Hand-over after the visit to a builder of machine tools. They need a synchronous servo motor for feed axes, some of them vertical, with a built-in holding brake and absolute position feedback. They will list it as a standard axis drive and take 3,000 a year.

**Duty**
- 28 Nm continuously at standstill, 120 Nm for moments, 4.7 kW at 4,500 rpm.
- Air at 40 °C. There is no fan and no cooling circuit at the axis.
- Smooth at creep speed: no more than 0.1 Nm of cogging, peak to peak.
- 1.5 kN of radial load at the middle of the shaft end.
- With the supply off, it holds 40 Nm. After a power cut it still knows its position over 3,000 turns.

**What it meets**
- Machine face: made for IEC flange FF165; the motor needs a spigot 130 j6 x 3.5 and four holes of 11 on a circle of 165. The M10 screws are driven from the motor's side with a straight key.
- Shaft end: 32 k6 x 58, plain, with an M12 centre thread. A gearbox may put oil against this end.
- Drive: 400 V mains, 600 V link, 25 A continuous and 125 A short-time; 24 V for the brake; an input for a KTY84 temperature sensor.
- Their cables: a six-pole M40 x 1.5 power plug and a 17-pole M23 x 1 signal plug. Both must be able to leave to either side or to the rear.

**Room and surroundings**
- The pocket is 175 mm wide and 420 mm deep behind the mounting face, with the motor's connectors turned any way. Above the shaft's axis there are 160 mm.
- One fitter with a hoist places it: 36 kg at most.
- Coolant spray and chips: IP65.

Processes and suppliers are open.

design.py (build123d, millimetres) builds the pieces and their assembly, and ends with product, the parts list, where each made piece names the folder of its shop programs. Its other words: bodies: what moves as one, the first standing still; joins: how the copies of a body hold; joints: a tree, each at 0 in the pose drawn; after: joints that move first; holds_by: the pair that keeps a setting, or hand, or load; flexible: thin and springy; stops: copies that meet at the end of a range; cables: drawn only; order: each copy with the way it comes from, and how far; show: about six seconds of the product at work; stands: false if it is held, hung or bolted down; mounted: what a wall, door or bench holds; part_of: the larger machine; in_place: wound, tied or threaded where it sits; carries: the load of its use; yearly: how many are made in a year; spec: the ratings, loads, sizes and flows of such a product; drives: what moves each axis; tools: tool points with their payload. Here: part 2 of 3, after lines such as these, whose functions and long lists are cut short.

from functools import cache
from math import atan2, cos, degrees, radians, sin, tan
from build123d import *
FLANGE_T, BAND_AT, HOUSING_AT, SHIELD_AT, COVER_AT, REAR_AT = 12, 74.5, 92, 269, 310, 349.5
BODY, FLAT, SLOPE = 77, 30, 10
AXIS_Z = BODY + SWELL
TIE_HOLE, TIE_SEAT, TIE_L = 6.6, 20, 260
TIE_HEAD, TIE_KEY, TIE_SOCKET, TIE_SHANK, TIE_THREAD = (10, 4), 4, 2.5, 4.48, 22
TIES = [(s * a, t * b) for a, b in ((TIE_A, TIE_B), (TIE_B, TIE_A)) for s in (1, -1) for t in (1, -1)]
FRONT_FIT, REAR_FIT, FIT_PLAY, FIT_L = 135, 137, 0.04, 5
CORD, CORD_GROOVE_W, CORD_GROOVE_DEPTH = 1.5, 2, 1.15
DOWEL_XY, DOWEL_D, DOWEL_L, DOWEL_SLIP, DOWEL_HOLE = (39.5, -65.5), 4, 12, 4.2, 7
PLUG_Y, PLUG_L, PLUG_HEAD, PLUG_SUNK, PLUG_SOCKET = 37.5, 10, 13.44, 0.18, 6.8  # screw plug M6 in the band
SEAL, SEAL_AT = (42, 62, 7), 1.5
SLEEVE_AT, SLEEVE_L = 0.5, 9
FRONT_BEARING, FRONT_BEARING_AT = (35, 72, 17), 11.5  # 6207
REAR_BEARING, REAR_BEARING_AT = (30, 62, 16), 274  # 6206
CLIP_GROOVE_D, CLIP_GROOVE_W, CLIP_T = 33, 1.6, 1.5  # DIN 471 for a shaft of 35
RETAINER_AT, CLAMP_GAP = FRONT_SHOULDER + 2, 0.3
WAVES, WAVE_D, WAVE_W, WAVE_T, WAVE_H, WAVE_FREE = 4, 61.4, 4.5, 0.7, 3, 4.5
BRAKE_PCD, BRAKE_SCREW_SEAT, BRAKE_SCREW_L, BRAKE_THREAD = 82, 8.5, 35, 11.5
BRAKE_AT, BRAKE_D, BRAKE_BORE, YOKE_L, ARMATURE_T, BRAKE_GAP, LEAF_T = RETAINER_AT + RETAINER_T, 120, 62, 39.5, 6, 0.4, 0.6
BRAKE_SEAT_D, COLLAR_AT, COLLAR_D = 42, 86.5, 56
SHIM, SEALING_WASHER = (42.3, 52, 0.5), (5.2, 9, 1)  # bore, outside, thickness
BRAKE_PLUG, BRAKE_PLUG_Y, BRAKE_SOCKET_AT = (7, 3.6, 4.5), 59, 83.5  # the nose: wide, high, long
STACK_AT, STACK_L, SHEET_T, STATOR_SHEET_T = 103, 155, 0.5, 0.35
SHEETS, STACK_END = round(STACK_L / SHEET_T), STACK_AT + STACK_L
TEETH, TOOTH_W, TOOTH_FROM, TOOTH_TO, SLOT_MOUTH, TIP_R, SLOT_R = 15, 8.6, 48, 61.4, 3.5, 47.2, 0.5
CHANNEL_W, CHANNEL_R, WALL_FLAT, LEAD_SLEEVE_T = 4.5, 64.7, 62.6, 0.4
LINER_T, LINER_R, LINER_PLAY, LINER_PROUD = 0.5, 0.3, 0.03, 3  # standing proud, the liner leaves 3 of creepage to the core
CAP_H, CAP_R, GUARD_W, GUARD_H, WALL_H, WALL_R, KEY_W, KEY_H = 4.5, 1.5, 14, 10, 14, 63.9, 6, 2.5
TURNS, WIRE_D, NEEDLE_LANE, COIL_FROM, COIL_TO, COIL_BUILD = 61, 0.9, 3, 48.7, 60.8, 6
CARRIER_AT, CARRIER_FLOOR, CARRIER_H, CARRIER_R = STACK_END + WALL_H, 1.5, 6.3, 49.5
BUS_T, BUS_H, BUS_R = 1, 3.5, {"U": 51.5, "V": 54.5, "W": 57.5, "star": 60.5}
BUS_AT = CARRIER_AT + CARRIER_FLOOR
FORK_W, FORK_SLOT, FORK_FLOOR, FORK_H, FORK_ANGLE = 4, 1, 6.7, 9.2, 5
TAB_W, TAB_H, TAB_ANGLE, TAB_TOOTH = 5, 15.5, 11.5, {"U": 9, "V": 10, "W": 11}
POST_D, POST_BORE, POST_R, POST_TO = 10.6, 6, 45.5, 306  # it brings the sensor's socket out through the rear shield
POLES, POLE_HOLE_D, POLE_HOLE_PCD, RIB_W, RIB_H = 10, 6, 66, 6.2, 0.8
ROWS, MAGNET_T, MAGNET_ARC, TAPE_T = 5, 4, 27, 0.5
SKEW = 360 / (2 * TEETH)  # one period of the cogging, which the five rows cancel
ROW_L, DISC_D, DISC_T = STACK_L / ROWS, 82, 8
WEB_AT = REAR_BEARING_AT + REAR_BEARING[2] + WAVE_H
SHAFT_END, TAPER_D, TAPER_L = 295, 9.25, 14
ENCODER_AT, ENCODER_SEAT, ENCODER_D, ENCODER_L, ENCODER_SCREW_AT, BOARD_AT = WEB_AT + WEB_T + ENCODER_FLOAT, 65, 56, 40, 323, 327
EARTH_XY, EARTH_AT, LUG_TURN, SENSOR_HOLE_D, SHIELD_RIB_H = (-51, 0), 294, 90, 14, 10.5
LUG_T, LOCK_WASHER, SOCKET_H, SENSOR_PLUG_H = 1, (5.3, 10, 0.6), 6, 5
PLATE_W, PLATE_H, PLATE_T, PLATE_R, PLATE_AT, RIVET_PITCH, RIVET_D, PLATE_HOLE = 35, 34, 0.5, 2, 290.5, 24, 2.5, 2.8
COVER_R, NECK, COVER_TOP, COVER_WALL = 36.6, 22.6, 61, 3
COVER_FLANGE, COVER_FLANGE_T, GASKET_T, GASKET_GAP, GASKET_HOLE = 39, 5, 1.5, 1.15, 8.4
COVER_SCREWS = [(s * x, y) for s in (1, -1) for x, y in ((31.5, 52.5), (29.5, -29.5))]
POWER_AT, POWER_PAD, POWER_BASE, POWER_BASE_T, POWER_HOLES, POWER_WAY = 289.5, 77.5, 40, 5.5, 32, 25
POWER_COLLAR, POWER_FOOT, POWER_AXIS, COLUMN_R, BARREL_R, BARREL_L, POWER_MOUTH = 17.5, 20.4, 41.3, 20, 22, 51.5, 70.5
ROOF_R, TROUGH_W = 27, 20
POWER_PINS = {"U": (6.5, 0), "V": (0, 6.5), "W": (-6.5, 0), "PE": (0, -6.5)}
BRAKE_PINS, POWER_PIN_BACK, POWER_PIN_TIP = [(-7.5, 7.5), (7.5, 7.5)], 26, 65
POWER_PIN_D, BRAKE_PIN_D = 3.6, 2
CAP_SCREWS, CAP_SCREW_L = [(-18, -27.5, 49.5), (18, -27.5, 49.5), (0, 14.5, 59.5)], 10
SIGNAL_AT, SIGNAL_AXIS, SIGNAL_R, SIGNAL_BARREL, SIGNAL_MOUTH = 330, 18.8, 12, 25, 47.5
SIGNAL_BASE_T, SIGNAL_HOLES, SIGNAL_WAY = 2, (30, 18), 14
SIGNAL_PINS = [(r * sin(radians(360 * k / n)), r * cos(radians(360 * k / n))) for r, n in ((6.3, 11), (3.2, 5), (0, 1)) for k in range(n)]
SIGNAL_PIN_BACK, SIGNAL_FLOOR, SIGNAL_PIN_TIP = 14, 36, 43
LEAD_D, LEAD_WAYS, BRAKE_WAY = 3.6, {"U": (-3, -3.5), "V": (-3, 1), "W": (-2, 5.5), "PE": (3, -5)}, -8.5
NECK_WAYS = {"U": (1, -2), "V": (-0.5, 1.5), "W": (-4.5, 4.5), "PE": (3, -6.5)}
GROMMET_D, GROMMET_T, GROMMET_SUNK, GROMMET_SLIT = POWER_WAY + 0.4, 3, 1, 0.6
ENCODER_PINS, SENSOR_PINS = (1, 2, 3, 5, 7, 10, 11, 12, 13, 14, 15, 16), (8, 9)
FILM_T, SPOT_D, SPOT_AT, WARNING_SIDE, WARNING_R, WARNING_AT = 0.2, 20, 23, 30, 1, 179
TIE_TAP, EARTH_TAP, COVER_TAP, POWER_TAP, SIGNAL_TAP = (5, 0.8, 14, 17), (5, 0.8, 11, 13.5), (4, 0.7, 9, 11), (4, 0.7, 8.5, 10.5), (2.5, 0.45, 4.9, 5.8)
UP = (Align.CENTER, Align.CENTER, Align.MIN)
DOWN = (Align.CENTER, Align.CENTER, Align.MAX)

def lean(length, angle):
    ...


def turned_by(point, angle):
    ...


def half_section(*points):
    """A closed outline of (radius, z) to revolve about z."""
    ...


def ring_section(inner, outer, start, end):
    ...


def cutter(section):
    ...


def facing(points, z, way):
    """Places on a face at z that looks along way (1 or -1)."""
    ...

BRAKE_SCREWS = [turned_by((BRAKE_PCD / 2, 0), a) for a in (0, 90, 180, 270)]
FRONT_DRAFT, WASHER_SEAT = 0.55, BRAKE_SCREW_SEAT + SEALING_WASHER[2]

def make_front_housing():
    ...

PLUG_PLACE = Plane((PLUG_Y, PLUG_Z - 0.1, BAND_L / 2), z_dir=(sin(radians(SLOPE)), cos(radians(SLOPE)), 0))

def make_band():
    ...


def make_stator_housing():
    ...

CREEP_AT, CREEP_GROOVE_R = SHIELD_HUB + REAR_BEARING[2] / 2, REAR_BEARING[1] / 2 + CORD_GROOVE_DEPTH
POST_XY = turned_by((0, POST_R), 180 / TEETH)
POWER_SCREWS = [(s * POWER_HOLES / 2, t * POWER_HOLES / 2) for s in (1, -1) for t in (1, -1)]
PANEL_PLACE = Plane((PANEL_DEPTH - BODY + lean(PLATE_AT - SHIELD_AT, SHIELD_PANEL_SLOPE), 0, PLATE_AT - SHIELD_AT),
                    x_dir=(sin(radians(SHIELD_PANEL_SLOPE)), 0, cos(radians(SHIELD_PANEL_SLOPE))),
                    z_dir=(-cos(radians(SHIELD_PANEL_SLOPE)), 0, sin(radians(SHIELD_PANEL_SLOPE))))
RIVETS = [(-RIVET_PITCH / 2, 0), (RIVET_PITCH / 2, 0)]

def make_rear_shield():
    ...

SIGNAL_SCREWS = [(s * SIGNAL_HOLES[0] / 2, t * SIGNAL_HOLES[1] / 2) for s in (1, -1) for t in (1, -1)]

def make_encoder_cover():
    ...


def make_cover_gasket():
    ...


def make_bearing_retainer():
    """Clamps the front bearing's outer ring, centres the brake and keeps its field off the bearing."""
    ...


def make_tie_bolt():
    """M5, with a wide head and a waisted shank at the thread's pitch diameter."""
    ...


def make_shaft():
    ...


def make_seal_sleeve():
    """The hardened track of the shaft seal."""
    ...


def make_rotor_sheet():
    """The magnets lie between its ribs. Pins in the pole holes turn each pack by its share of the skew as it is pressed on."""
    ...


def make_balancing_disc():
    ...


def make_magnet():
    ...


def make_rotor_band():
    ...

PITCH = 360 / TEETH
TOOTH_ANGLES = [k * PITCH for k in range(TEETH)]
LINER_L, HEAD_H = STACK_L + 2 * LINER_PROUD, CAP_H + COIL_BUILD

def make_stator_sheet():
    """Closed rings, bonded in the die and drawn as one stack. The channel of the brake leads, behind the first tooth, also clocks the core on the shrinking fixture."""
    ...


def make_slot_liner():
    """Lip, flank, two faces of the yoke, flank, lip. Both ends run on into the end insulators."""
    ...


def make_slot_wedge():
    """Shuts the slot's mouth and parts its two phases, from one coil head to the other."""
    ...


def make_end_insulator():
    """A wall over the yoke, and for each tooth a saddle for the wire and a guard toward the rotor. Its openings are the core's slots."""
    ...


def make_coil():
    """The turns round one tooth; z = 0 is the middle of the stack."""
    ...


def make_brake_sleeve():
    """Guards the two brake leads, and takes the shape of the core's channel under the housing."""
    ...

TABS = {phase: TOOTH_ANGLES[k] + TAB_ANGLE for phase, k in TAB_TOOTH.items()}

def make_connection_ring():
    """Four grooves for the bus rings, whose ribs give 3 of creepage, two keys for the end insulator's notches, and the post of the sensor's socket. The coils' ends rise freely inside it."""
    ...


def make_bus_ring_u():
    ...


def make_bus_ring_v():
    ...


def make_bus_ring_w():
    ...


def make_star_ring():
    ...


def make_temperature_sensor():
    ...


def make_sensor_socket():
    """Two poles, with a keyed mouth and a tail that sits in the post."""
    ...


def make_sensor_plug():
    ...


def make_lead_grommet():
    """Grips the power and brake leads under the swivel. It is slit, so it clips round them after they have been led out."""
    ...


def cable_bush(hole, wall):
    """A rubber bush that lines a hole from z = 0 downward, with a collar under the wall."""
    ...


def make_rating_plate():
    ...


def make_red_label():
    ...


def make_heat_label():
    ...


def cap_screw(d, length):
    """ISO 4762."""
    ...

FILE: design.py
def make_screw_plug():
    """M6, countersunk, with a hexalobular socket."""
    with BuildPart() as p:
        revolve(half_section((0, -PLUG_L), (2.4, -PLUG_L), (3, 0.6 - PLUG_L), (3, 3 - PLUG_HEAD / 2), (PLUG_HEAD / 2, 0), (0, 0)), Axis.Z)
        with BuildSketch():
            Circle(PLUG_SOCKET / 2)
            with PolarLocations(0.55 * PLUG_SOCKET, 6):
                Circle(0.19 * PLUG_SOCKET, mode=Mode.SUBTRACT)
        extrude(amount=-2.6, mode=Mode.SUBTRACT)
        Cone(PLUG_SOCKET / 2 - 1.2, PLUG_SOCKET / 2 + 0.5, 0.8, align=DOWN, mode=Mode.SUBTRACT)
    return p.part


@cache
def washer(bore, outside, thickness):
    with BuildPart() as p:
        revolve(ring_section(bore / 2, outside / 2, 0, thickness), Axis.Z)
    return p.part


def make_dowel():
    with BuildPart() as p:
        Cylinder(DOWEL_D / 2, DOWEL_L, align=UP)
        chamfer(p.edges().filter_by(GeomType.CIRCLE), 0.4)
    return p.part


def make_rivet():
    """Its knurl stands 0.1 over the hole."""
    with BuildPart() as p:
        r = RIVET_D / 2 + 0.05
        revolve(half_section((0, -5), (r - 0.2, -5), (r, -4.4), (r, 0), (2.4, 0), (2.2, 0.5), (1.4, 0.8), (0.8, 0.8), (0.8, -1), (0, -1)), Axis.Z)
    return p.part


def o_ring(bore):
    with BuildPart() as p:
        Torus((bore + CORD) / 2, CORD / 2)
    return p.part


def inner_ring(bore, outside, width):
    with BuildPart() as p:
        revolve(ring_section(bore / 2, bore / 2 + 0.16 * (outside - bore), 0, width), Axis.Z)
        chamfer(p.edges().filter_by(GeomType.CIRCLE).group_by(SortBy.RADIUS)[0], 1)
        with Locations((0, 0, width / 2)):
            Torus((bore + outside) / 4, 0.15 * (outside - bore) + 0.04, mode=Mode.SUBTRACT)
    return p.part


def outer_ring(bore, outside, width):
    """With its two seals, and its balls and cage as one ring."""
    land = 0.16 * (outside - bore)
    with BuildPart() as p:
        revolve(ring_section(outside / 2 - land, outside / 2, 0, width), Axis.Z)
        chamfer(p.edges().filter_by(GeomType.CIRCLE).group_by(SortBy.RADIUS)[-1], 1)
        for z in (0.5, width - 1.5):
            revolve(ring_section(bore / 2 + land + 0.05, outside / 2 - land, z, z + 1), Axis.Z)
        with Locations((0, 0, width / 2)):
            Torus((bore + outside) / 4, 0.15 * (outside - bore))
    return p.part


def make_circlip():
    with BuildPart() as p:
        with BuildSketch():
            with Locations((0, -0.8)):
                Circle(19.6)
            with Locations((-3.6, 19), (3.6, 19)):
                Circle(3)
                Circle(1.25, mode=Mode.SUBTRACT)
            Circle(CLIP_GROOVE_D / 2, mode=Mode.SUBTRACT)
            Rectangle(2, 25, align=(Align.CENTER, Align.MIN), mode=Mode.SUBTRACT)
        extrude(amount=CLIP_T)
    return p.part


def make_wave_spring():
    """The crests are drawn 0.2 into the web that they press on."""
    rise = WAVE_H + 0.2 - WAVE_T
    with BuildPart() as wave:
        for k in range(13):
            with BuildSketch(Plane.XZ.rotated((0, 0, 30 * k / WAVES))):
                with Locations(((WAVE_D - WAVE_W) / 2, WAVE_T / 2 + rise * (1 - cos(radians(30 * k))) / 2)):
                    Rectangle(WAVE_W, WAVE_T)
        loft()
    with BuildPart() as p:
        with PolarLocations(0, WAVES):
            add(wave.part)
    return p.part


def make_shaft_seal():
    """DIN 3760 A, open side outward, against the oil of a gearbox; its lip is drawn 0.2 into the sleeve, its rim 0.15 into the seat."""
    shaft, bore, width = SEAL[0] / 2, SEAL[1] / 2 + 0.15, SEAL[2]
    with BuildPart() as p:
        revolve(half_section((bore, 0), (bore, width - 0.6), (bore - 0.6, width), (shaft + 1.5, width), (shaft + 0.8, 3.5), (shaft - 0.2, 2), (shaft + 1, 0.8), (shaft + 3, 0.8),
                             (shaft + 3, width - 1.8), (bore - 2, width - 1.8), (bore - 2, 0)), Axis.Z)
    return p.part


def make_earth_lug():
    """DIN 46234 5-6, with its barrel along +x."""
    with BuildPart() as p:
        with BuildSketch():
            Circle(5)
            Rectangle(10, 5, align=(Align.MIN, Align.CENTER))
            Circle(2.65, mode=Mode.SUBTRACT)
        extrude(amount=LUG_T)
        with BuildSketch(Plane.YZ.offset(8)):
            with Locations((0, 2.8)):
                Circle(2.8)
                Circle(1.8, mode=Mode.SUBTRACT)
        extrude(amount=7)
    return p.part


# ======== Bought: permanent-magnet brake. z = 0 is its mounting face.

HUB_FACE, LEAF_PCD, YOKE_FLOOR, POLE_AT, BRAKE_COIL_AT = COLLAR_AT - SHIM[2] - BRAKE_AT, 86, 16, 19, 24
LEAF_AT, TERMINAL_AT, TERMINAL = YOKE_L + ARMATURE_T + BRAKE_GAP, 25, 8


def make_brake_yoke():
    """The cup, whose rim is the outer pole."""
    with BuildPart() as p:
        r = BRAKE_D / 2
        revolve(half_section((BRAKE_BORE / 2 + 0.5, 0), (r - 1, 0), (r, 1), (r, YOKE_L), (r - 6, YOKE_L), (r - 6, YOKE_FLOOR), (BRAKE_BORE / 2, YOKE_FLOOR), (BRAKE_BORE / 2, 0.5)), Axis.Z)
        with facing(BRAKE_SCREWS, 0, -1):
            Hole(2.5, BRAKE_THREAD)
        with Locations((0, r, TERMINAL_AT)):
            Box(TERMINAL, 14, TERMINAL, align=UP, mode=Mode.SUBTRACT)
    return p.part


def make_brake_magnet():
    with BuildPart() as p:
        revolve(ring_section(BRAKE_BORE / 2, 51, YOKE_FLOOR, POLE_AT), Axis.Z)
    return p.part


def make_brake_pole():
    with BuildPart() as p:
        revolve(half_section((BRAKE_BORE / 2, POLE_AT), (52, POLE_AT), (52, BRAKE_COIL_AT), (40, BRAKE_COIL_AT), (40, YOKE_L), (BRAKE_BORE / 2, YOKE_L)), Axis.Z)
    return p.part


def make_brake_coil():
    with BuildPart() as p:
        revolve(ring_section(40, BRAKE_D / 2 - 6, BRAKE_COIL_AT, YOKE_L - 1), Axis.Z)
    return p.part


def brake_plug_outline(play=0):
    """Two poles and a key, since the polarity matters."""
    wide, high, _ = BRAKE_PLUG
    with BuildSketch() as s:
        with Locations((0, BRAKE_PLUG_Y)):
            Rectangle(wide + play, high + play)
        chamfer(s.vertices().group_by(Axis.Y)[0].sort_by(Axis.X)[0], 1.2)
    return s.sketch


def make_brake_terminal():
    """The potted outlet: a rigid arm over the armature, with a plug that enters the stator's socket as the housings close."""
    r, face = BRAKE_D / 2, BRAKE_SOCKET_AT - BRAKE_AT - 0.3
    with BuildPart() as p:
        with BuildSketch(Plane.YZ):
            Polygon((r - 5.9, TERMINAL_AT), (r + 3.6, TERMINAL_AT), (r + 3.6, face), (r - 3.5, face), (r - 3.5, face - 1.8), (r, face - 1.8),
                    (r, TERMINAL_AT + TERMINAL), (r - 5.9, TERMINAL_AT + TERMINAL), align=None)
        extrude(amount=TERMINAL / 2, both=True)
        extrude(Pos(0, 0, face) * brake_plug_outline(), BRAKE_PLUG[2])
        chamfer(p.edges().group_by(Axis.Z)[-1], 0.5)
    return p.part


def make_brake_socket():
    """z = 0 is its mouth, which has a lead-in. Its tongue lies in a notch of the front end insulator."""
    length = STACK_AT - WALL_H - BRAKE_SOCKET_AT
    with BuildPart() as p:
        with Locations((0, WALL_FLAT - 0.15, 0)):
            Box(BRAKE_PLUG[0] + 4, 2 * (WALL_FLAT - BRAKE_PLUG_Y), length, align=(Align.CENTER, Align.MAX, Align.MIN))
            Box(KEY_W, 5, length + KEY_H, align=(Align.CENTER, Align.MAX, Align.MIN))
        extrude(brake_plug_outline(0.2), BRAKE_PLUG[2], mode=Mode.SUBTRACT)
        chamfer(p.faces().sort_by(Axis.Z)[0].inner_wires()[0].edges(), 0.8)
    return p.part


def make_brake_armature():
    """Three rivets hold it to the flat spring; their heads have room in the hub."""
    with BuildPart() as p:
        revolve(ring_section(BRAKE_BORE / 2 + 1, BRAKE_D / 2 - 2, YOKE_L, YOKE_L + ARMATURE_T), Axis.Z)
        with Locations((0, 0, YOKE_L + ARMATURE_T)):
            with PolarLocations(LEAF_PCD / 2, 3):
                Cylinder(3, 5, align=UP)
    return p.part


def make_brake_spring():
    with BuildPart() as p:
        with BuildSketch(Plane.XY.offset(LEAF_AT)):
            Circle(LEAF_PCD / 2 + 7)
            Circle(LEAF_PCD / 2 - 7, mode=Mode.SUBTRACT)
            with PolarLocations(LEAF_PCD / 2, 3):
                Circle(3.03, mode=Mode.SUBTRACT)
        extrude(amount=LEAF_T)
    return p.part


def make_brake_hub():
    with BuildPart() as p:
        bore, back = BRAKE_SEAT_D / 2, LEAF_AT + LEAF_T
        revolve(half_section((bore, 10), (BRAKE_BORE / 2 - 1.5, 10), (BRAKE_BORE / 2 - 1.5, back), (LEAF_PCD / 2 + 7, back), (LEAF_PCD / 2 + 7, HUB_FACE), (bore + 1, HUB_FACE), (bore, HUB_FACE - 1)), Axis.Z)
        with Locations((0, 0, HUB_FACE)):
            with PolarLocations(LEAF_PCD / 2, 3):
                Hole(3.03)
    return p.part


# ======== Bought: encoder. z = 0 is its front face.

BOARD_Z, SCREW_Z, TAPER_Z = BOARD_AT - ENCODER_AT, ENCODER_SCREW_AT - ENCODER_AT, SHAFT_END - ENCODER_AT


def make_encoder_housing():
    """With its bearings, and a notch for the leads."""
    with BuildPart() as p:
        r = ENCODER_D / 2
        revolve(half_section((7.05, 0.6), (r, 0.6), (r, ENCODER_L), (6, ENCODER_L), (6, ENCODER_L - 1.2), (r - 1.5, ENCODER_L - 1.2),
                             (r - 1.5, BOARD_Z), (r - 3, BOARD_Z), (r - 3, 18), (7.05, 18)), Axis.Z)
        with Locations((0, r, BOARD_Z + 1.6)):
            Box(16, 8, 7, align=UP, mode=Mode.SUBTRACT)
    return p.part


def make_encoder_coupling():
    """The slit ring that spreads in the seat; it is drawn 0.2 wider than the seat that it grips."""
    with BuildPart() as p:
        r = ENCODER_SEAT / 2 + 0.1
        revolve(half_section((23, 0), (r - 0.5, 0), (r, 0.5), (r, 8), (r - 0.6, 8), (r - 0.6, 0.6), (23, 0.6)), Axis.Z)
        with Locations((0, -r, 0)):
            Box(3, 8, 8, align=UP, mode=Mode.SUBTRACT)
    return p.part


def make_encoder_shaft():
    """With its taper and its code disc."""
    with BuildPart() as p:
        tip = TAPER_L - 1
        revolve(half_section((2.65, TAPER_Z - tip), ((TAPER_D - tip / 10) / 2, TAPER_Z - tip), (TAPER_D / 2, TAPER_Z), (TAPER_D / 2, TAPER_Z + 1.5), (7, TAPER_Z + 1.5), (7, 18.3), (22, 18.3), (22, 20),
                             (7, 20), (7, SCREW_Z), (2.65, SCREW_Z)), Axis.Z)
    return p.part


def make_encoder_board():
    """With the header for its plug, which faces the notch."""
    with BuildPart() as p:
        revolve(ring_section(6, ENCODER_D / 2 - 1.5, BOARD_Z, BOARD_Z + 1.6), Axis.Z)
        with Locations((0, 18.5, BOARD_Z + 1.6)):
            Box(15, 7, 6.8, align=UP)
        add(make_encoder_plug(), mode=Mode.SUBTRACT)
    return p.part


def make_encoder_plug():
    """Twelve poles at a pitch of 2, in two rows, with a key and a latch. Endwise it passes the cover's grommet."""
    with BuildPart() as p:
        with Locations((0, 22, BOARD_Z + 2.2)):
            Box(13, 8, 4.4, align=UP)
            Box(3, 8, 5, align=UP)
        with BuildSketch(Plane.YZ):
            Polygon((18.5, BOARD_Z + 7.2), (20.5, BOARD_Z + 7.2), (20.5, BOARD_Z + 7.7), align=None)
        extrude(amount=1.5, both=True)
    return p.part


# ======== Bought: swivelling connectors

# the cap holds the shell by its collar, and the insert snaps into the shell
SHELL_SHANK = [(17.5, 33), (17.5, 36), (18.7, 36), (18.7, 39), (17.5, 39), (17.5, BARREL_L)]
INSERT_SHANK = [(16, 33), (16, 41), (16.5, 43), (16, 43), (16, 54)]


def along_barrel(height):
    """z runs from the swivel's axis out of the mouth, y is up."""
    return Plane((0, 0, height), x_dir=(1, 0, 0), z_dir=(0, -1, 0))


def make_power_base():
    with BuildPart() as p:
        with BuildSketch():
            RectangleRounded(POWER_BASE, POWER_BASE, 4)
        extrude(amount=POWER_COLLAR)
        with BuildSketch(Plane.XZ) as waist:
            Polygon((21.6, POWER_BASE_T), (30, POWER_BASE_T), (30, POWER_COLLAR), (21, POWER_COLLAR), align=None)
            fillet(waist.vertices().group_by(Axis.Y)[0].sort_by(Axis.X)[0], 1.5)
        revolve(axis=Axis.Z, mode=Mode.SUBTRACT)
        revolve(half_section((0, POWER_COLLAR), (19, POWER_COLLAR), (19, POWER_COLLAR + 0.6), (20, POWER_COLLAR + 0.6), (20, POWER_FOOT - 0.6), (19, POWER_FOOT - 0.6), (19, POWER_FOOT), (0, POWER_FOOT)), Axis.Z)
        with Locations(*[(x, y, POWER_BASE_T) for x, y in POWER_SCREWS]):
            Cylinder(3.8, POWER_FOOT - POWER_BASE_T, align=UP, mode=Mode.SUBTRACT)
            Cylinder(2.15, POWER_BASE_T, align=DOWN, mode=Mode.SUBTRACT)
        # bore for the elbow's neck and the friction sleeve, and the O-ring's groove
        revolve(half_section((0, 0), (15.7, 0), (15.7, 2.5), (14.55, 2.5), (14.55, 5), (16, 5), (16, 12), (17.05, 12), (17.05, POWER_FOOT), (0, POWER_FOOT)), Axis.Z, mode=Mode.SUBTRACT)
        revolve(ring_section(16.8, 18.8, 0, CORD_GROOVE_DEPTH), Axis.Z, mode=Mode.SUBTRACT)
    return p.part


def make_power_sleeve():
    with BuildPart() as p:
        revolve(ring_section(14.5, 16, 5, 11.5), Axis.Z)
    return p.part


@cache
def power_angle():
    """Column and barrel as one hollow body; the seam cuts it into elbow and cap."""
    top = POWER_AXIS + BARREL_R
    with BuildPart() as barrel:
        with Locations(along_barrel(POWER_AXIS)):
            add(cutter(half_section((0, -8), (BARREL_R, -8), (BARREL_R, BARREL_L - 3.7), (20.5, BARREL_L), (0, BARREL_L))))
        with BuildSketch() as flats:
            Polygon((9, 10), (18.5, -6), (16, -14), (16, -21), (19, -25), (19, -31), (BARREL_R + 1, -32.5), (BARREL_R + 1, 10), align=None)
            fillet([v for v in flats.vertices() if -26 < v.Y < -10], 5)
            mirror(about=Plane.YZ)
        extrude(amount=top, mode=Mode.SUBTRACT)
        # a flat runs along the crown
        with Locations((0, 0, top - 0.7)):
            Box(20, 3 * BARREL_L, 2, align=UP, mode=Mode.SUBTRACT)
    with BuildPart() as p:
        with Locations((0, 0, POWER_FOOT)):
            Cylinder(COLUMN_R, top, align=UP)
        with BuildSketch(along_barrel(top - 0.2 - ROOF_R)):
            Circle(ROOF_R)
            Rectangle(2 * ROOF_R, top, align=(Align.CENTER, Align.MAX))
        extrude(amount=COLUMN_R + 1, both=True, mode=Mode.INTERSECT)
        fillet([e for e in p.edges() if e.bounding_box().min.Z > POWER_AXIS], 3)
        # flats let the base's screws pass
        with Locations((0, 0, POWER_FOOT)):
            with PolarLocations(19.05 + 2, 4, 45):
                Box(4, 14, top, align=UP, mode=Mode.SUBTRACT)
        add(barrel.part)
        with Locations(*CAP_SCREWS[:2]):
            add(cutter(half_section((0, 0), (4.2, 0), (4.2, -11), (1.5, -22), (0, -22))))
        with Locations(*CAP_SCREWS):
            Cylinder(3.8, 20, align=UP, mode=Mode.SUBTRACT)
            Cylinder(1.5, CAP_SCREW_L + 1, align=DOWN, mode=Mode.SUBTRACT)
        with Locations((0, 0, top - 1)):
            Cylinder(4, 1.2, align=UP)
        # neck, flared under the base, and the way for the leads
        revolve(half_section((0, 0.5), (15.5, 0.5), (15.5, 2.45), (14.5, 2.45), (14.5, 12.2), (17, 12.2), (17, POWER_FOOT), (0, POWER_FOOT)), Axis.Z)
        Cylinder(POWER_WAY / 2, POWER_AXIS + 10, align=UP, mode=Mode.SUBTRACT)
        with Locations(along_barrel(POWER_AXIS)):
            add(cutter(half_section((0, 0), (13, 0), (13, 33), *SHELL_SHANK, (0, BARREL_L))), mode=Mode.SUBTRACT)
    return p.part


def power_seam():
    """Seen from the side: all that belongs to the elbow."""
    with BuildSketch(Plane.YZ) as s:
        Polygon((25, -1), (25, 55.5), (-4, 55.5), (-13, 58), (-22.5, 58), (-22.5, 44.5), (-32.2, 44.5), (-32.2, -1), align=None)
    return s.sketch


def make_power_elbow():
    with BuildPart() as p:
        add(power_angle())
        extrude(power_seam(), 30, both=True, mode=Mode.INTERSECT)
        # with the cap off, the leads lie in an open trough
        with BuildSketch(Plane.XY.offset(POWER_AXIS + 1)):
            Circle(POWER_WAY / 2 + 0.3)
            Rectangle(TROUGH_W, BARREL_L, align=(Align.CENTER, Align.MAX))
            with Locations((0, 3.5 - POWER_PIN_BACK)):
                Rectangle(26.4, 12, align=(Align.CENTER, Align.MAX))
        extrude(amount=BARREL_R, mode=Mode.SUBTRACT)
    return p.part


def make_power_cap():
    with BuildPart() as p:
        add(power_angle())
        extrude(power_seam(), 30, both=True, mode=Mode.SUBTRACT)
    return p.part


def make_power_cap_screw():
    with BuildPart() as p:
        revolve(half_section((0, -CAP_SCREW_L), (1.5, -CAP_SCREW_L), (1.5, 0), (3.4, 0), (3.4, 2), (2.4, 3), (0, 3)), Axis.Z)
        with BuildSketch(Plane.XY.offset(3)):
            RegularPolygon(1.4, 6)
        extrude(amount=-1.8, mode=Mode.SUBTRACT)
    return p.part


def make_power_shell():
    """The plated mouth: a collar, the M40 x 1.5 thread and three flats for the quick lock."""
    crests = [(r, 59 + 1.5 * k + z) for k in range(7) for r, z in ((19.2, 0), (20, 0.6), (20, 0.9))]
    with BuildPart() as p:
        revolve(half_section(*SHELL_SHANK, (20.2, BARREL_L), (20.2, 54.3), (20.8, 54.6), (20.8, 56), (19.2, 56.5), *crests,
                             (19.2, POWER_MOUTH - 1), (19, POWER_MOUTH), (18.2, POWER_MOUTH), (17.8, POWER_MOUTH - 1), (17.8, 54), *INSERT_SHANK[::-1]), Axis.Z)
        with Locations((0, 0, 54.3)):
            with PolarLocations(19.1 + 2, 3, 141):
                Box(4, 14, 20, align=UP, mode=Mode.SUBTRACT)
    return p.part


def make_power_insert():
    with BuildPart() as p:
        rim = POWER_MOUTH - 4.5
        revolve(half_section((0, POWER_PIN_BACK + 1), (13, POWER_PIN_BACK + 1), (13, 33), *INSERT_SHANK, (17.8, 54), (17.8, rim), (15.6, rim), (15.2, 54.5), (14.4, 54.5), (14.4, 46), (0, 46)), Axis.Z)
        with Locations((0, -15, 46)):
            Box(4, 2.6, rim - 46, align=UP)
        with Locations((0, 0, 46)):
            with PolarLocations(15.2, 2, 60, 120):
                Box(2.4, 2.5, rim - 46, align=UP)
        for places, d in ((POWER_PINS.values(), POWER_PIN_D), (BRAKE_PINS, BRAKE_PIN_D)):
            with Locations(*places):
                add(contact_room(d), mode=Mode.SUBTRACT)
    return p.part


def contact_room(d):
    """Open from behind; a lip snaps in behind the contact's collar."""
    r, collar, back = d / 2, 0.75 * d, POWER_PIN_BACK
    return cutter(half_section((0, back), (collar + 0.1, back), (collar + 0.1, back + 8), (collar - 0.4, back + 10), (collar, back + 10), (collar, back + 12), (r, back + 12), (r, POWER_PIN_TIP), (0, POWER_PIN_TIP)))


def contact(d, back, tip):
    """A crimp contact, with the collar by which the insert holds it."""
    with BuildPart() as p:
        r = d / 2
        revolve(half_section((0, back), (r, back), (r, back + 10), (1.5 * r, back + 10), (1.5 * r, back + 12), (r, back + 12), (r, tip), (0, tip)), Axis.Z)
        fillet(p.edges().filter_by(GeomType.CIRCLE).sort_by(Axis.Z)[-1], 0.3 * d)
    return p.part


@cache
def make_power_pin():
    return contact(POWER_PIN_D, POWER_PIN_BACK, POWER_PIN_TIP)


@cache
def make_brake_pin():
    return contact(BRAKE_PIN_D, POWER_PIN_BACK, POWER_PIN_TIP)


@cache
def make_signal_pin():
    return contact(1, SIGNAL_PIN_BACK, SIGNAL_PIN_TIP)


def make_signal_base():
    with BuildPart() as p:
        with BuildSketch():
            RectangleRounded(SIGNAL_HOLES[0] + 5.5, SIGNAL_HOLES[1] + 7, 3)
            with Locations(*SIGNAL_SCREWS):
                Circle(1.35, mode=Mode.SUBTRACT)
        extrude(amount=SIGNAL_BASE_T)
        Cylinder(SIGNAL_R, 6, align=UP)
        revolve(half_section((0, 0), (8.9, 0), (8.9, 1.6), (8.25, 1.6), (8.25, 2.6), (9.4, 2.6), (9.4, 6), (0, 6)), Axis.Z, mode=Mode.SUBTRACT)
        revolve(ring_section(9.4, 11.4, 0, CORD_GROOVE_DEPTH), Axis.Z, mode=Mode.SUBTRACT)
    return p.part


def make_signal_sleeve():
    with BuildPart() as p:
        revolve(ring_section(8.2, 9.4, 2.6, 5.8), Axis.Z)
    return p.part


# the barrel is rolled into the shell's shank, and the insert snaps into the shell
SIGNAL_SHANK = [(8.5, 17), (10.6, 17), (10.6, 20), (10, 20), (10, SIGNAL_BARREL)]
SIGNAL_BARB = [(8.5, 28), (9, 30), (8.5, 30)]


def make_signal_elbow():
    with BuildPart() as p:
        with Locations((0, 0, 6)):
            Cylinder(SIGNAL_R - 0.3, SIGNAL_AXIS + SIGNAL_R - 6.3, align=UP)
        fillet(p.edges().sort_by(Axis.Z)[-1], 6)
        with Locations(along_barrel(SIGNAL_AXIS)):
            rings = [(SIGNAL_R - dip, z + step) for z in (13.5, 17.5, 21.5) for dip, step in ((0, -0.5), (0.4, 0), (0, 0.5))]
            add(cutter(half_section((0, 0), (SIGNAL_R - 1, 0), (SIGNAL_R, 10), *rings, (SIGNAL_R, SIGNAL_BARREL), (0, SIGNAL_BARREL))))
        revolve(half_section((0, 0.3), (8.75, 0.3), (8.75, 1.55), (8.2, 1.55), (8.2, 6), (0, 6)), Axis.Z)
        Cylinder(SIGNAL_WAY / 2, SIGNAL_AXIS + 7, align=UP, mode=Mode.SUBTRACT)
        with Locations(along_barrel(SIGNAL_AXIS)):
            add(cutter(half_section((0, 0), (8.5, 0), *SIGNAL_SHANK, (0, SIGNAL_BARREL))), mode=Mode.SUBTRACT)
    return p.part


def make_signal_shell():
    """The plated mouth, M23 x 1."""
    with BuildPart() as p:
        a = SIGNAL_BARREL
        revolve(half_section(*SIGNAL_SHANK, (SIGNAL_R, a), (SIGNAL_R + 0.3, a + 0.5), (SIGNAL_R + 0.3, a + 3), (11, a + 4), (11, a + 6), (11.5, a + 6.5), (11.5, SIGNAL_MOUTH - 0.6), (11, SIGNAL_MOUTH),
                             (10.3, SIGNAL_MOUTH), (10, SIGNAL_MOUTH - 0.6), (10, SIGNAL_FLOOR), (8.5, SIGNAL_FLOOR), *SIGNAL_BARB[::-1]), Axis.Z)
    return p.part


def make_signal_insert():
    with BuildPart() as p:
        back, face = SIGNAL_PIN_BACK + 1, SIGNAL_FLOOR + 2
        revolve(half_section((0, back), (8.5, back), *SIGNAL_BARB, (8.5, face), (0, face)), Axis.Z)
        with Locations(*SIGNAL_PINS):
            add(make_signal_pin(), mode=Mode.SUBTRACT)
    return p.part


def make_signal_seal():
    """A cord of 1.8 in the gap of 1.5 between insert and shell."""
    with BuildPart() as p:
        with Locations((0, 0, SIGNAL_FLOOR + 0.9)):
            Torus(9.25, 0.9)
    return p.part


# ======== Assembly

def at(station, angle=0, xy=(0, 0), way=1):
    """The place of a piece round the shaft; with way = -1 its z looks toward the flange."""
    return Pos(station, 0, AXIS_Z) * Location(Plane.YZ) * Rot(0, 0, angle) * Pos(*xy) * Rot(0 if way > 0 else 180, 0, 0)


POWER = Pos(POWER_AT, 0, AXIS_Z + POWER_PAD)
POWER_BARREL = POWER * Location(along_barrel(POWER_AXIS))
SIGNAL = Pos(SIGNAL_AT, 0, AXIS_Z + COVER_TOP)
SIGNAL_BARREL_PLACE = SIGNAL * Location(along_barrel(SIGNAL_AXIS))
PLATE = at(SHIELD_AT) * Location(PANEL_PLACE)
COIL_END = STACK_END + HEAD_H
SENSOR = at(COIL_END, PITCH, (0, 54))
LUG = at(EARTH_AT, 0, EARTH_XY, -1) * Rot(0, 0, -LUG_TURN)
ROW_ANGLES = [(row - (ROWS - 1) / 2) * SKEW / ROWS for row in range(ROWS)]

MAGNET_PLACES = [(STACK_AT + row * ROW_L, 360 * k / POLES + turn) for row, turn in enumerate(ROW_ANGLES) for k in range(POLES)]
RING_LIFT = CORD_GROOVE_DEPTH - CORD / 2

if __name__ == "__main__":
    rotor_sheet, magnet, liner, disc = make_rotor_sheet(), make_magnet(), make_slot_liner(), make_balancing_disc()
    front_ring, dowel, rivet, power_cap_screw = o_ring(FRONT_FIT - 2 * CORD), make_dowel(), make_rivet(), make_power_cap_screw()
    power_pin, brake_pin, signal_pin, wedge = make_power_pin(), make_brake_pin(), make_signal_pin(), make_slot_wedge()
    assembly = Compound(children=[
        at(HOUSING_AT) * make_stator_housing(),  # Stator housing-1
        at(0) * make_front_housing(),  # Front housing-1
        at(BAND_AT) * make_band(),  # Band-1
        at(SHIELD_AT) * make_rear_shield(),  # Rear shield-1
        at(COVER_AT) * make_encoder_cover(),  # Encoder cover-1
        at(COVER_AT) * make_cover_gasket(),  # Cover gasket-1
        *[at(TIE_SEAT, 0, xy, -1) * make_tie_bolt() for xy in TIES],  # Tie bolt
        *[at(s - DOWEL_L / 2, 0, DOWEL_XY) * dowel for s in (BAND_AT, HOUSING_AT, SHIELD_AT)],  # Dowel
        *[at(s) * front_ring for s in (BAND_AT - FIT_L / 2, HOUSING_AT + FIT_L / 2)],  # Band O-ring
        at(SHIELD_AT - FIT_L / 2) * o_ring(REAR_FIT - 2 * CORD),  # Shield O-ring-1
        *[at(COVER_AT + COVER_FLANGE_T, 0, xy) * cap_screw(4, 12) for xy in COVER_SCREWS],  # Cover screw
        at(BAND_AT) * Location(PLUG_PLACE) * Pos(0, 0, -PLUG_SUNK) * make_screw_plug(),  # Screw plug-1
        at(STACK_AT) * make_stator_sheet(),  # Stator sheet-1
        *[at(STACK_AT - LINER_PROUD, a + PITCH / 2) * liner for a in TOOTH_ANGLES],  # Slot liner
        *[at(STACK_AT - HEAD_H, a + PITCH / 2) * wedge for a in TOOTH_ANGLES],  # Slot wedge
        at(STACK_AT) * make_brake_sleeve(),  # Brake sleeve-1
        at(BRAKE_SOCKET_AT) * make_brake_socket(),  # Brake socket-1
        *[place * make_end_insulator() for place in (at(STACK_AT, 180, way=-1), at(STACK_END))],  # End insulator
        *[at(STACK_AT + STACK_L / 2, a) * make_coil() for a in TOOTH_ANGLES],  # Coil
        SENSOR * make_temperature_sensor(),  # Temperature sensor-1
        at(CARRIER_AT) * make_connection_ring(),  # Connection ring-1
        at(BUS_AT) * make_bus_ring_u(),  # Bus ring U-1
        at(BUS_AT) * make_bus_ring_v(),  # Bus ring V-1
        at(BUS_AT) * make_bus_ring_w(),  # Bus ring W-1
        at(BUS_AT) * make_star_ring(),  # Star ring-1
        LUG * make_earth_lug(),  # Earth lug-1
        LUG * Pos(0, 0, LUG_T) * washer(*LOCK_WASHER),  # Earth lock washer-1
        LUG * Pos(0, 0, LUG_T + LOCK_WASHER[2]) * cap_screw(5, 10),  # Earth screw-1
        at(0) * make_shaft(),  # Shaft-1
        *[at(s) * disc for s in (STACK_AT - DISC_T, STACK_END)],  # Balancing disc
        *[at(STACK_AT + k * SHEET_T, ROW_ANGLES[k * ROWS // SHEETS]) * rotor_sheet for k in range(SHEETS)],  # Rotor sheet
        *[at(station, angle - MAGNET_ARC / 2) * magnet for station, angle in MAGNET_PLACES],  # Magnet
        at(STACK_AT) * make_rotor_band(),  # Rotor band-1
        at(SLEEVE_AT) * make_seal_sleeve(),  # Seal sleeve-1
        at(SEAL_AT) * make_shaft_seal(),  # Shaft seal-1
        at(FRONT_BEARING_AT - CLIP_T) * make_circlip(),  # Circlip-1
        at(FRONT_BEARING_AT) * inner_ring(*FRONT_BEARING),  # Front bearing inner ring-1
        at(FRONT_BEARING_AT) * outer_ring(*FRONT_BEARING),  # Front bearing outer ring-1
        at(REAR_BEARING_AT) * inner_ring(*REAR_BEARING),  # Rear bearing inner ring-1
        at(REAR_BEARING_AT) * outer_ring(*REAR_BEARING),  # Rear bearing outer ring-1
        at(WEB_AT - WAVE_H) * make_wave_spring(),  # Wave spring-1
        at(SHIELD_AT + CREEP_AT) * o_ring(REAR_BEARING[1]),  # Bearing O-ring-1
        at(RETAINER_AT) * make_bearing_retainer(),  # Bearing retainer-1
        at(BRAKE_AT) * make_brake_yoke(),  # Brake yoke-1
        at(BRAKE_AT) * make_brake_magnet(),  # Brake magnet-1
        at(BRAKE_AT) * make_brake_pole(),  # Brake pole-1
        at(BRAKE_AT) * make_brake_coil(),  # Brake coil-1
        at(BRAKE_AT) * make_brake_terminal(),  # Brake terminal-1
        at(BRAKE_AT) * make_brake_armature(),  # Brake armature-1
        at(BRAKE_AT) * make_brake_spring(),  # Brake spring-1
        at(BRAKE_AT) * make_brake_hub(),  # Brake hub-1
        at(COLLAR_AT - SHIM[2]) * washer(*SHIM),  # Brake shim-1
        *[at(BRAKE_SCREW_SEAT, 0, xy) * washer(*SEALING_WASHER) for xy in BRAKE_SCREWS],  # Sealing washer
        *[at(BRAKE_SCREW_SEAT, 0, xy, -1) * cap_screw(5, BRAKE_SCREW_L) for xy in BRAKE_SCREWS],  # Brake screw
        at(ENCODER_AT) * make_encoder_housing(),  # Encoder housing-1
        at(ENCODER_AT) * make_encoder_coupling(),  # Encoder coupling-1
        at(ENCODER_AT) * make_encoder_shaft(),  # Encoder shaft-1
        at(ENCODER_AT) * make_encoder_board(),  # Encoder board-1
        at(ENCODER_AT) * make_encoder_plug(),  # Encoder plug-1
        at(ENCODER_SCREW_AT) * cap_screw(5, 50),  # Encoder screw-1
        POWER * Pos(0, 0, -GROMMET_T - GROMMET_SUNK) * make_lead_grommet(),  # Lead grommet-1
        at(POST_TO, 0, POST_XY) * make_sensor_socket(),  # Sensor socket-1
        at(POST_TO + SOCKET_H - 4, 0, POST_XY) * make_sensor_plug(),  # Sensor plug-1
        SIGNAL * Pos(0, 0, -0.5) * cable_bush(SIGNAL_WAY, 7.2),  # Signal grommet-1
        POWER * Pos(0, 0, RING_LIFT) * o_ring(34),  # Power O-ring-1
        POWER * make_power_base(),  # Power base-1
        POWER * make_power_sleeve(),  # Power sleeve-1
        POWER * make_power_elbow(),  # Power elbow-1
        POWER * make_power_cap(),  # Power cap-1
        *[POWER * Pos(place) * power_cap_screw for place in CAP_SCREWS],  # Power cap screw
        POWER_BARREL * make_power_shell(),  # Power shell-1
        POWER_BARREL * make_power_insert(),  # Power insert-1
        *[POWER_BARREL * Pos(*xy) * power_pin for xy in POWER_PINS.values()],  # Power pin
        *[POWER_BARREL * Pos(*xy) * brake_pin for xy in BRAKE_PINS],  # Brake pin
        *[POWER * Pos(x, y, POWER_BASE_T) * cap_screw(4, 12) for x, y in POWER_SCREWS],  # Power base screw
        SIGNAL * Pos(0, 0, RING_LIFT) * o_ring(19),  # Signal O-ring-1
        SIGNAL * make_signal_base(),  # Signal base-1
        SIGNAL * make_signal_sleeve(),  # Signal sleeve-1
        SIGNAL * make_signal_elbow(),  # Signal elbow-1
        SIGNAL_BARREL_PLACE * make_signal_shell(),  # Signal shell-1
        SIGNAL_BARREL_PLACE * make_signal_insert(),  # Signal insert-1
        SIGNAL_BARREL_PLACE * make_signal_seal(),  # Signal seal-1
        *[SIGNAL_BARREL_PLACE * Pos(*xy) * signal_pin for xy in SIGNAL_PINS],  # Signal pin
        *[SIGNAL * Pos(x, y, SIGNAL_BASE_T) * cap_screw(2.5, 6) for x, y in SIGNAL_SCREWS],  # Signal base screw
        PLATE * make_rating_plate(),  # Rating plate-1
        *[PLATE * Pos(x, y, PLATE_T) * rivet for x, y in RIVETS],  # Plate rivet
        Pos(SPOT_AT, 0, 2 * AXIS_Z - lean(SPOT_AT - FLANGE_T, FRONT_DRAFT)) * Rot(0, FRONT_DRAFT, 0) * make_red_label(),  # Red label-1
        Pos(WARNING_AT, 0, AXIS_Z + BODY) * make_heat_label(),  # Heat label-1
    ])


# ======== Product

def copies(name, count):
    return [f"{name}-{k + 1}" for k in range(count)]


def ones(*names):
    return [f"{name}-1" for name in names]


def made(name, material, finish, **more):
    return {name: {"folder": name.lower().replace(" ", "_"), "material": material, "finish": finish, **more}}


def unit(bought, parts):
    """The parts of one bought unit: name, material, finish and grams of each, and what else is to be said of it."""
    return {name: dict(*more, bought=bought, material=material, finish=finish, grams=grams) for name, material, finish, grams, *more in parts}


def thread(male, d, pitch, xy, start, end):
    return {"male": male, "d": d, "pitch": pitch, "from": [*xy, start], "to": [*xy, end]}


def point(place, *xyz):
    return list((place * Pos(*xyz)).position)


def lead(d, colour, *through):
    return {"d": d, "finish": f"{colour} plastic", "through": [list(t) for t in through]}


GREY, PLATED = "#85878c paint", "zinc steel"
REAR, FRONT, ABOVE, OUTWARD = [1, 0, 0], [-1, 0, 0], [0, 0, 1], [0, -1, 0]
ROTOR_SHEETS, MAGNETS = copies("Rotor sheet", SHEETS), copies("Magnet", ROWS * POLES)
COILS, LINERS, WEDGES = copies("Coil", TEETH), copies("Slot liner", TEETH), copies("Slot wedge", TEETH)
BUSES, CONTACTS = ones("Bus ring U", "Bus ring V", "Bus ring W", "Star ring"), [*copies("Power pin", 4), *copies("Brake pin", 2)]
BRAKE = ones("Brake yoke", "Brake magnet", "Brake pole", "Brake coil", "Brake terminal", "Brake armature", "Brake spring", "Brake hub")
POWER_HEAD = [*ones("Power elbow", "Power cap", "Power shell", "Power insert"), *copies("Power cap screw", 3), *CONTACTS]
SIGNAL_HEAD = [*ones("Signal elbow", "Signal shell", "Signal insert", "Signal seal"), *copies("Signal pin", len(SIGNAL_PINS))]
ROTOR_PACKS = [ROTOR_SHEETS[row * SHEETS // ROWS:(row + 1) * SHEETS // ROWS] for row in range(ROWS)]


def stacked(sheets):
    return [{"put": sheets[:1]}, *[{"put": [sheet], "from": REAR, "travel": 2} for sheet in sheets[1:]]]


def round_shaft(station, angle, radius, way):
    """A point of a cable at that angle from the top, heading way: (rearward, round the shaft, outward)."""
    return "frame", point(at(station, angle), 0, radius, 0), [way[0], *turned_by((-way[1], way[2]), angle)]


def coil_lead(angle, radius):
    """An end of a coil's wire: up inside the connection ring, then outward over its ribs into a fork."""
    rise, level = CARRIER_R - 0.6, BUS_AT + FORK_FLOOR + WIRE_D / 2
    run = [(COIL_END, rise, (1, 0, 0)), (level - 2, rise, (1, 0, 0)), (level, rise + 2, (0, 0, 1)), (level, radius + BUS_T / 2, (0, 0, 1))]
    return {"d": WIRE_D, "finish": "copper", "through": [list(round_shaft(s, angle, r, way)) for s, r, way in run]}


def power_tail(name):
    """Up through the grommet and, in a loose bundle, through the elbow into a power pin."""
    way, (x, z) = LEAD_WAYS[name], POWER_PINS[name]
    return (("frame", point(POWER, *way, -10), ABOVE), ("frame", point(POWER, *way, 0), ABOVE), ("power head", point(POWER, *NECK_WAYS[name], 14), ABOVE),
            ("power head", point(POWER, 0.7 * x, 0.7 * z, 28), ABOVE), ("power head", point(POWER_BARREL, x, z, POWER_PIN_BACK), OUTWARD))


def phase_lead(name, colour, radius, turn_up):
    """From its lug in a wide bow round the bearing hub, which gives the length to lift the connector's cap."""
    station, start = BUS_AT + TAB_H - 2.5, TABS[name] - 360
    bow = [round_shaft(station, start + (turn_up - start) * k / 4, radius, (0, 1, 0)) for k in range(1, 5)]
    return lead(LEAD_D, colour, round_shaft(station, start + degrees(TAB_W / 2 / BUS_R[name]), BUS_R[name], (0, 1, 0)), *bow, *power_tail(name))


def earth_lead():
    bow = [round_shaft(EARTH_AT - 2.8, angle, radius, (0, -1, 0)) for angle, radius in ((48, 58), (22, 56))]
    return lead(LEAD_D, "#9ab52c", ("frame", point(LUG, 15, 0, 2.8), [0, cos(radians(LUG_TURN)), sin(radians(LUG_TURN))]), *bow, *power_tail("PE"))


def brake_lead(k, colour):
    """From the socket, through the sleeve in the core, and in one turn round the power leads to its pin."""
    y, (x, z), low, high = 1.5 * k - 0.75, BRAKE_PINS[k], WALL_FLAT + 0.7, CHANNEL_R + 1.2
    run = [(BRAKE_SOCKET_AT + 3, low - 0.1), (HOUSING_AT + FIT_L - 2, low), (STACK_AT - 1, high), (STACK_END + 1, high), (SHIELD_AT - FIT_L + 2, low), (CARRIER_AT + CARRIER_H - 2, low)]
    turn = [("frame" if j < 2 else "power head", point(POWER, *turned_by((-10.5, 0), 45 + 90 * j), 8 + 6 * j + 1.6 * k), [*turned_by((0, -1), 45 + 90 * j), 0.35]) for j in range(4 - k)]
    return lead(1.4, colour, *[("frame", [s, y, AXIS_Z + r], REAR) for s, r in run], *[("frame", point(POWER, BRAKE_WAY, y, height), ABOVE) for height in (-8, 0)], *turn,
                ("power head", point(POWER, x, 4, POWER_AXIS - 2), ABOVE), ("power head", point(POWER_BARREL, x, z, POWER_PIN_BACK), OUTWARD))


def signal_tail(pin):
    """Up through the cover's roof into a pin of the signal connector."""
    x, z = SIGNAL_PINS[pin - 1]
    return ("frame", point(SIGNAL, 0.7 * x, 0.7 * z, -9), ABOVE), ("signal head", point(SIGNAL, 0.7 * x, 0.7 * z, SIGNAL_AXIS + z - 5), ABOVE), ("signal head", point(SIGNAL_BARREL_PLACE, x, z, SIGNAL_PIN_BACK), OUTWARD)


def encoder_lead(k, colour):
    """From the board's plug, in a loop that lets the cover stand 35 off while the plug is pushed in or pulled."""
    y, start = 2 * (k % 6) + k // 6 - 5.5, BOARD_AT + 3.4 + 2 * (k // 6)
    run = [(start, 26, ABOVE), (start, 28, ABOVE), (start + 4, 32, REAR), (REAR_AT - 8.5, 35.5, ABOVE), (REAR_AT - 12.5, 39, FRONT),
           (COVER_AT + 10, 39, FRONT), (COVER_AT + 6, 42.5, ABOVE), (COVER_AT + 10, 46, REAR)]
    return lead(0.9, colour, *[("frame", [s, y, AXIS_Z + r], way) for s, r, way in run], *signal_tail(ENCODER_PINS[k]))


def sensor_lead(k, colour):
    """From the coil end, under the connection ring and up its post to the socket."""
    x, (y, z), inward = 1.4 * k - 0.7, POST_XY, [0, *turned_by((0, -1), PITCH)]
    return lead(0.9, colour, ("frame", point(SENSOR, x, -3, 0.8), inward), round_shaft(COIL_END + 0.8, PITCH - 5, POST_R + x, (0, -1, 0)),
                *[("frame", [s, y, AXIS_Z + z + x], REAR) for s in (CARRIER_AT + 1, POST_TO - 4)])


def sensor_plug_lead(k, colour):
    """From the sensor's plug, in a loop beside the encoder's leads, to its pin."""
    y, r = POST_XY[0] + 1.4 * k - 0.7, POST_XY[1]
    run = [(POST_TO + SOCKET_H + SENSOR_PLUG_H, r, REAR), (SIGNAL_AT, r - 10, REAR), (REAR_AT - 10, r - 11, REAR), (REAR_AT - 5.5, r - 6, ABOVE), (REAR_AT - 10, r - 1, FRONT)]
    return lead(0.9, colour, *[("frame", [s, y, AXIS_Z + height], way) for s, height, way in run], *signal_tail(SENSOR_PINS[k]))


product = {
    "name": "Synchronous servo motor",
    "yearly": 3000,
    "pieces": {
        **made("Stator housing", "aluminium 6063-T6", GREY),
        # flange and arms are too thick for pressure casting, so three housings are poured in a die and used as cast
        **made("Front housing", "aluminium A356", GREY),
        **made("Band", "aluminium A356", GREY),
        **made("Rear shield", "aluminium A356", GREY, threads=[thread(False, *TIE_TAP[:2], xy, 0, TIE_TAP[2]) for xy in TIES]),
        **made("Encoder cover", "aluminium A380", GREY),
        **made("Cover gasket", "rubber FKM", "black rubber"),
        **made("Tie bolt", "bolt steel 23MnB4", "blackened steel", threads=[thread(True, *TIE_TAP[:2], (0, 0), -TIE_L, TIE_THREAD - TIE_L)]),
        **made("Bearing retainer", "stainless steel 303", "stainless steel"),
        **made("Shaft", "steel C45", "steel"),
        **made("Seal sleeve", "bearing steel 100Cr6", "steel"),
        **made("Balancing disc", "stainless steel 303", "stainless steel"),
        # thin low-loss sheet, since the stator's flux turns at 375 Hz at the rated speed
        **made("Stator sheet", "electrical steel M270-35A", "steel"),
        **made("Rotor sheet", "steel DC01", "steel"),
        **made("Slot liner", "PPSU", "#e8e2cf plastic"),
        **made("Slot wedge", "PPSU", "#c9a35a plastic"),
        **made("End insulator", "PPS-GF40", "black plastic"),
        **made("Connection ring", "PPS-GF40", "black plastic"),
        **made("Bus ring U", "copper", "tin"),
        **made("Bus ring V", "copper", "tin"),
        **made("Bus ring W", "copper", "tin"),
        **made("Star ring", "copper", "tin"),
        **made("Lead grommet", "silicone", "black rubber"),
        **made("Rating plate", "aluminium 5052-H32", "#2b2b2d paint"),
        **made("Red label", "PET", "#b8474c plastic"),
        **made("Heat label", "PET", "#d9ab22 plastic"),
        "Coil": {"bought": f"enamelled copper wire {WIRE_D} mm, class 200, 22 m for {TURNS} turns, with impregnating resin", "material": "copper", "finish": "copper", "grams": 138},
        "Brake sleeve": {"bought": "glass-fibre insulating sleeving 3.5, class H", "material": "glass fibre", "finish": "#d8cfae plastic", "grams": 1.2},
        "Brake socket": {"bought": "keyed blind-mate socket, 2 floating contacts, 50 V 5 A, 180 C", "material": "PPS-GF40", "finish": "white plastic", "grams": 0.7},
        "Magnet": {"bought": "NdFeB arc magnet N38UH, R44.5 x R40.5 x 31, 27 degrees, nickel plated", "material": "steel", "finish": "nickel", "grams": 18.8},
        "Rotor band": {"bought": "glass banding tape with epoxy resin, class H", "material": "glass fibre", "finish": "#c9c08f plastic", "grams": 40},
        "Temperature sensor": {"bought": "temperature sensor KTY84-130 in a sleeve, 2 mA", "material": "glass", "finish": "white plastic", "grams": 0.1},
        **unit("ball bearing 6207-2RZ C3, 35 x 72 x 17", [("Front bearing inner ring", "steel", "steel", 80), ("Front bearing outer ring", "steel", "steel", 210)]),
        **unit("ball bearing 6206-2RZ C3, 30 x 62 x 16", [("Rear bearing inner ring", "steel", "steel", 55), ("Rear bearing outer ring", "steel", "steel", 145)]),
        "Circlip": {"bought": "circlip DIN 471 35 x 1.5", "material": "spring steel", "finish": "blackened steel", "grams": 4, "flexible": True},
        "Wave spring": {"bought": f"wave spring washer {WAVE_D} x {WAVE_D - 2 * WAVE_W:.1f} x {WAVE_T} for a bearing of 62, {WAVES} waves, {WAVE_FREE} high when free, 300 N at {WAVE_H}",
                        "material": "spring steel", "finish": "blackened steel", "grams": 4.4, "flexible": True},
        "Shaft seal": {"bought": "radial shaft seal DIN 3760 A 42 x 62 x 7 FKM", "material": "rubber FKM", "finish": "#6e302c rubber", "grams": 18},
        **unit("permanent-magnet holding brake 48 Nm, 24 V 24 W", [
            ("Brake yoke", "steel", PLATED, 1430, {"threads": [thread(False, 5, 0.8, xy, 0, BRAKE_THREAD) for xy in BRAKE_SCREWS]}),
            ("Brake magnet", "steel", "dark grey paint", 115), ("Brake pole", "steel", PLATED, 460), ("Brake coil", "copper", "copper", 370),
            ("Brake terminal", "PA6", "black plastic", 2), ("Brake armature", "steel", "steel", 350), ("Brake spring", "spring steel", "blackened steel", 18), ("Brake hub", "steel", "steel", 635)]),
        **unit("multiturn absolute encoder, 2048 periods, 4096 turns, taper shaft, 5 V 0.5 W", [
            ("Encoder housing", "aluminium", "aluminium", 170), ("Encoder coupling", "spring steel", "steel", 14, {"flexible": True}),
            ("Encoder shaft", "steel", "steel", 48), ("Encoder board", "FR4", "green plastic", 20)]),
        "Encoder plug": {"bought": "keyed board plug with a latch, 12 poles at a pitch of 2, 50 V 1 A", "material": "PA6", "finish": "white plastic", "grams": 1},
        **unit("swivelling angled power connector M40, 6 pins, 630 V 75 A", [
            ("Power base", "zinc", GREY, 70), ("Power sleeve", "acetal", "black plastic", 1), ("Power cap", "zinc", GREY, 140),
            ("Power elbow", "zinc", GREY, 230, {"threads": [thread(False, 3, 0.5, (x, y), z - 5, z - CAP_SCREW_L - 1) for x, y, z in CAP_SCREWS]}),
            ("Power cap screw", "steel", GREY, 1, {"threads": [thread(True, 3, 0.5, (0, 0), 0, -CAP_SCREW_L)]}),
            ("Power shell", "zinc", "#c3c2ac paint", 55), ("Power insert", "PA6", "#8a3532 plastic", 22)]),
        "Power pin": {"bought": f"crimp contact {POWER_PIN_D} for 4 mm2, 630 V 75 A", "material": "brass", "finish": "gold", "grams": 3.4},
        "Brake pin": {"bought": f"crimp contact {BRAKE_PIN_D} for 0.34 mm2, 250 V 30 A", "material": "brass", "finish": "gold", "grams": 1},
        **unit("swivelling angled signal connector M23, 17 pins, 125 V 3 A, ready wired as an encoder output cable", [
            ("Signal base", "zinc", GREY, 15), ("Signal sleeve", "acetal", "black plastic", 0.3), ("Signal elbow", "zinc", "#55565c paint", 55), ("Signal shell", "zinc", "#c3c2ac paint", 20),
            ("Signal insert", "PBT", "white plastic", 5), ("Signal seal", "rubber FKM", "#4f8a5c rubber", 0.3), ("Signal pin", "brass", "gold", 0.2)]),
        "Signal grommet": {"bought": f"cable grommet for a hole of {SIGNAL_WAY}", "material": "silicone", "finish": "black rubber", "grams": 0.7},
        **unit("keyed connector with a latch, 2 poles at a pitch of 2.5, 50 V 3 A", [("Sensor socket", "PBT", "white plastic", 0.5), ("Sensor plug", "PBT", "white plastic", 0.4)]),
        "Brake shim": {"bought": "shim ring DIN 988 42 x 52 x 0.5, chosen from 0.1 to 1 to set the brake's gap", "material": "spring steel", "finish": "steel", "grams": 2.8},
        "Sealing washer": {"bought": "copper sealing washer DIN 7603 A 5 x 9 x 1", "material": "copper", "finish": "tin", "grams": 0.4},
        "Earth lock washer": {"bought": "serrated lock washer DIN 6798 A 5.3", "material": "spring steel", "finish": PLATED, "grams": 0.3},
        "Earth lug": {"bought": "ring terminal DIN 46234 5-6", "material": "copper", "finish": "tin", "grams": 1.6},
        "Plate rivet": {"bought": "knurled drive rivet 2.5 x 5", "material": "aluminium", "finish": "aluminium", "grams": 0.1},
        "Band O-ring": {"bought": "ORING 132x1.5", "material": "rubber FKM"},
        "Shield O-ring": {"bought": "ORING 134x1.5", "material": "rubber FKM"},
        "Bearing O-ring": {"bought": "ORING 62x1.5", "material": "rubber FKM"},
        "Power O-ring": {"bought": "ORING 34x1.5", "material": "rubber FKM"},
        "Signal O-ring": {"bought": "ORING 19x1.5", "material": "rubber FKM"},
        # brake, encoder, cover and connector screws have a locking patch on the thread, which these names leave out
        "Brake screw": {"bought": f"ISO4762 M5x{BRAKE_SCREW_L}", "finish": PLATED},
        "Encoder screw": {"bought": "ISO4762 M5x50"},
        "Earth screw": {"bought": "ISO4762 M5x10"},
        "Cover screw": {"bought": "ISO4762 M4x12", "finish": GREY},
        "Power base screw": {"bought": "ISO4762 M4x12", "finish": GREY},
        "Signal base screw": {"bought": "ISO4762 M2.5x6", "finish": GREY},
        "Screw plug": {"bought": f"ISO10642 M6x{PLUG_L}", "finish": GREY},
        "Dowel": {"bought": f"ISO2338 {DOWEL_D}x{DOWEL_L}"},
    },
    "bodies": {
        "frame": ["Stator housing-1"],
        "rotor": [*ones("Shaft", "Seal sleeve", "Circlip", "Front bearing inner ring", "Rear bearing inner ring", "Rotor band", "Brake hub", "Brake shim", "Brake spring", "Encoder shaft", "Encoder screw"),
                  *copies("Balancing disc", 2), *ROTOR_SHEETS, *MAGNETS],
        "armature": ["Brake armature-1"],
        "power head": POWER_HEAD,
        "signal head": SIGNAL_HEAD,
    },
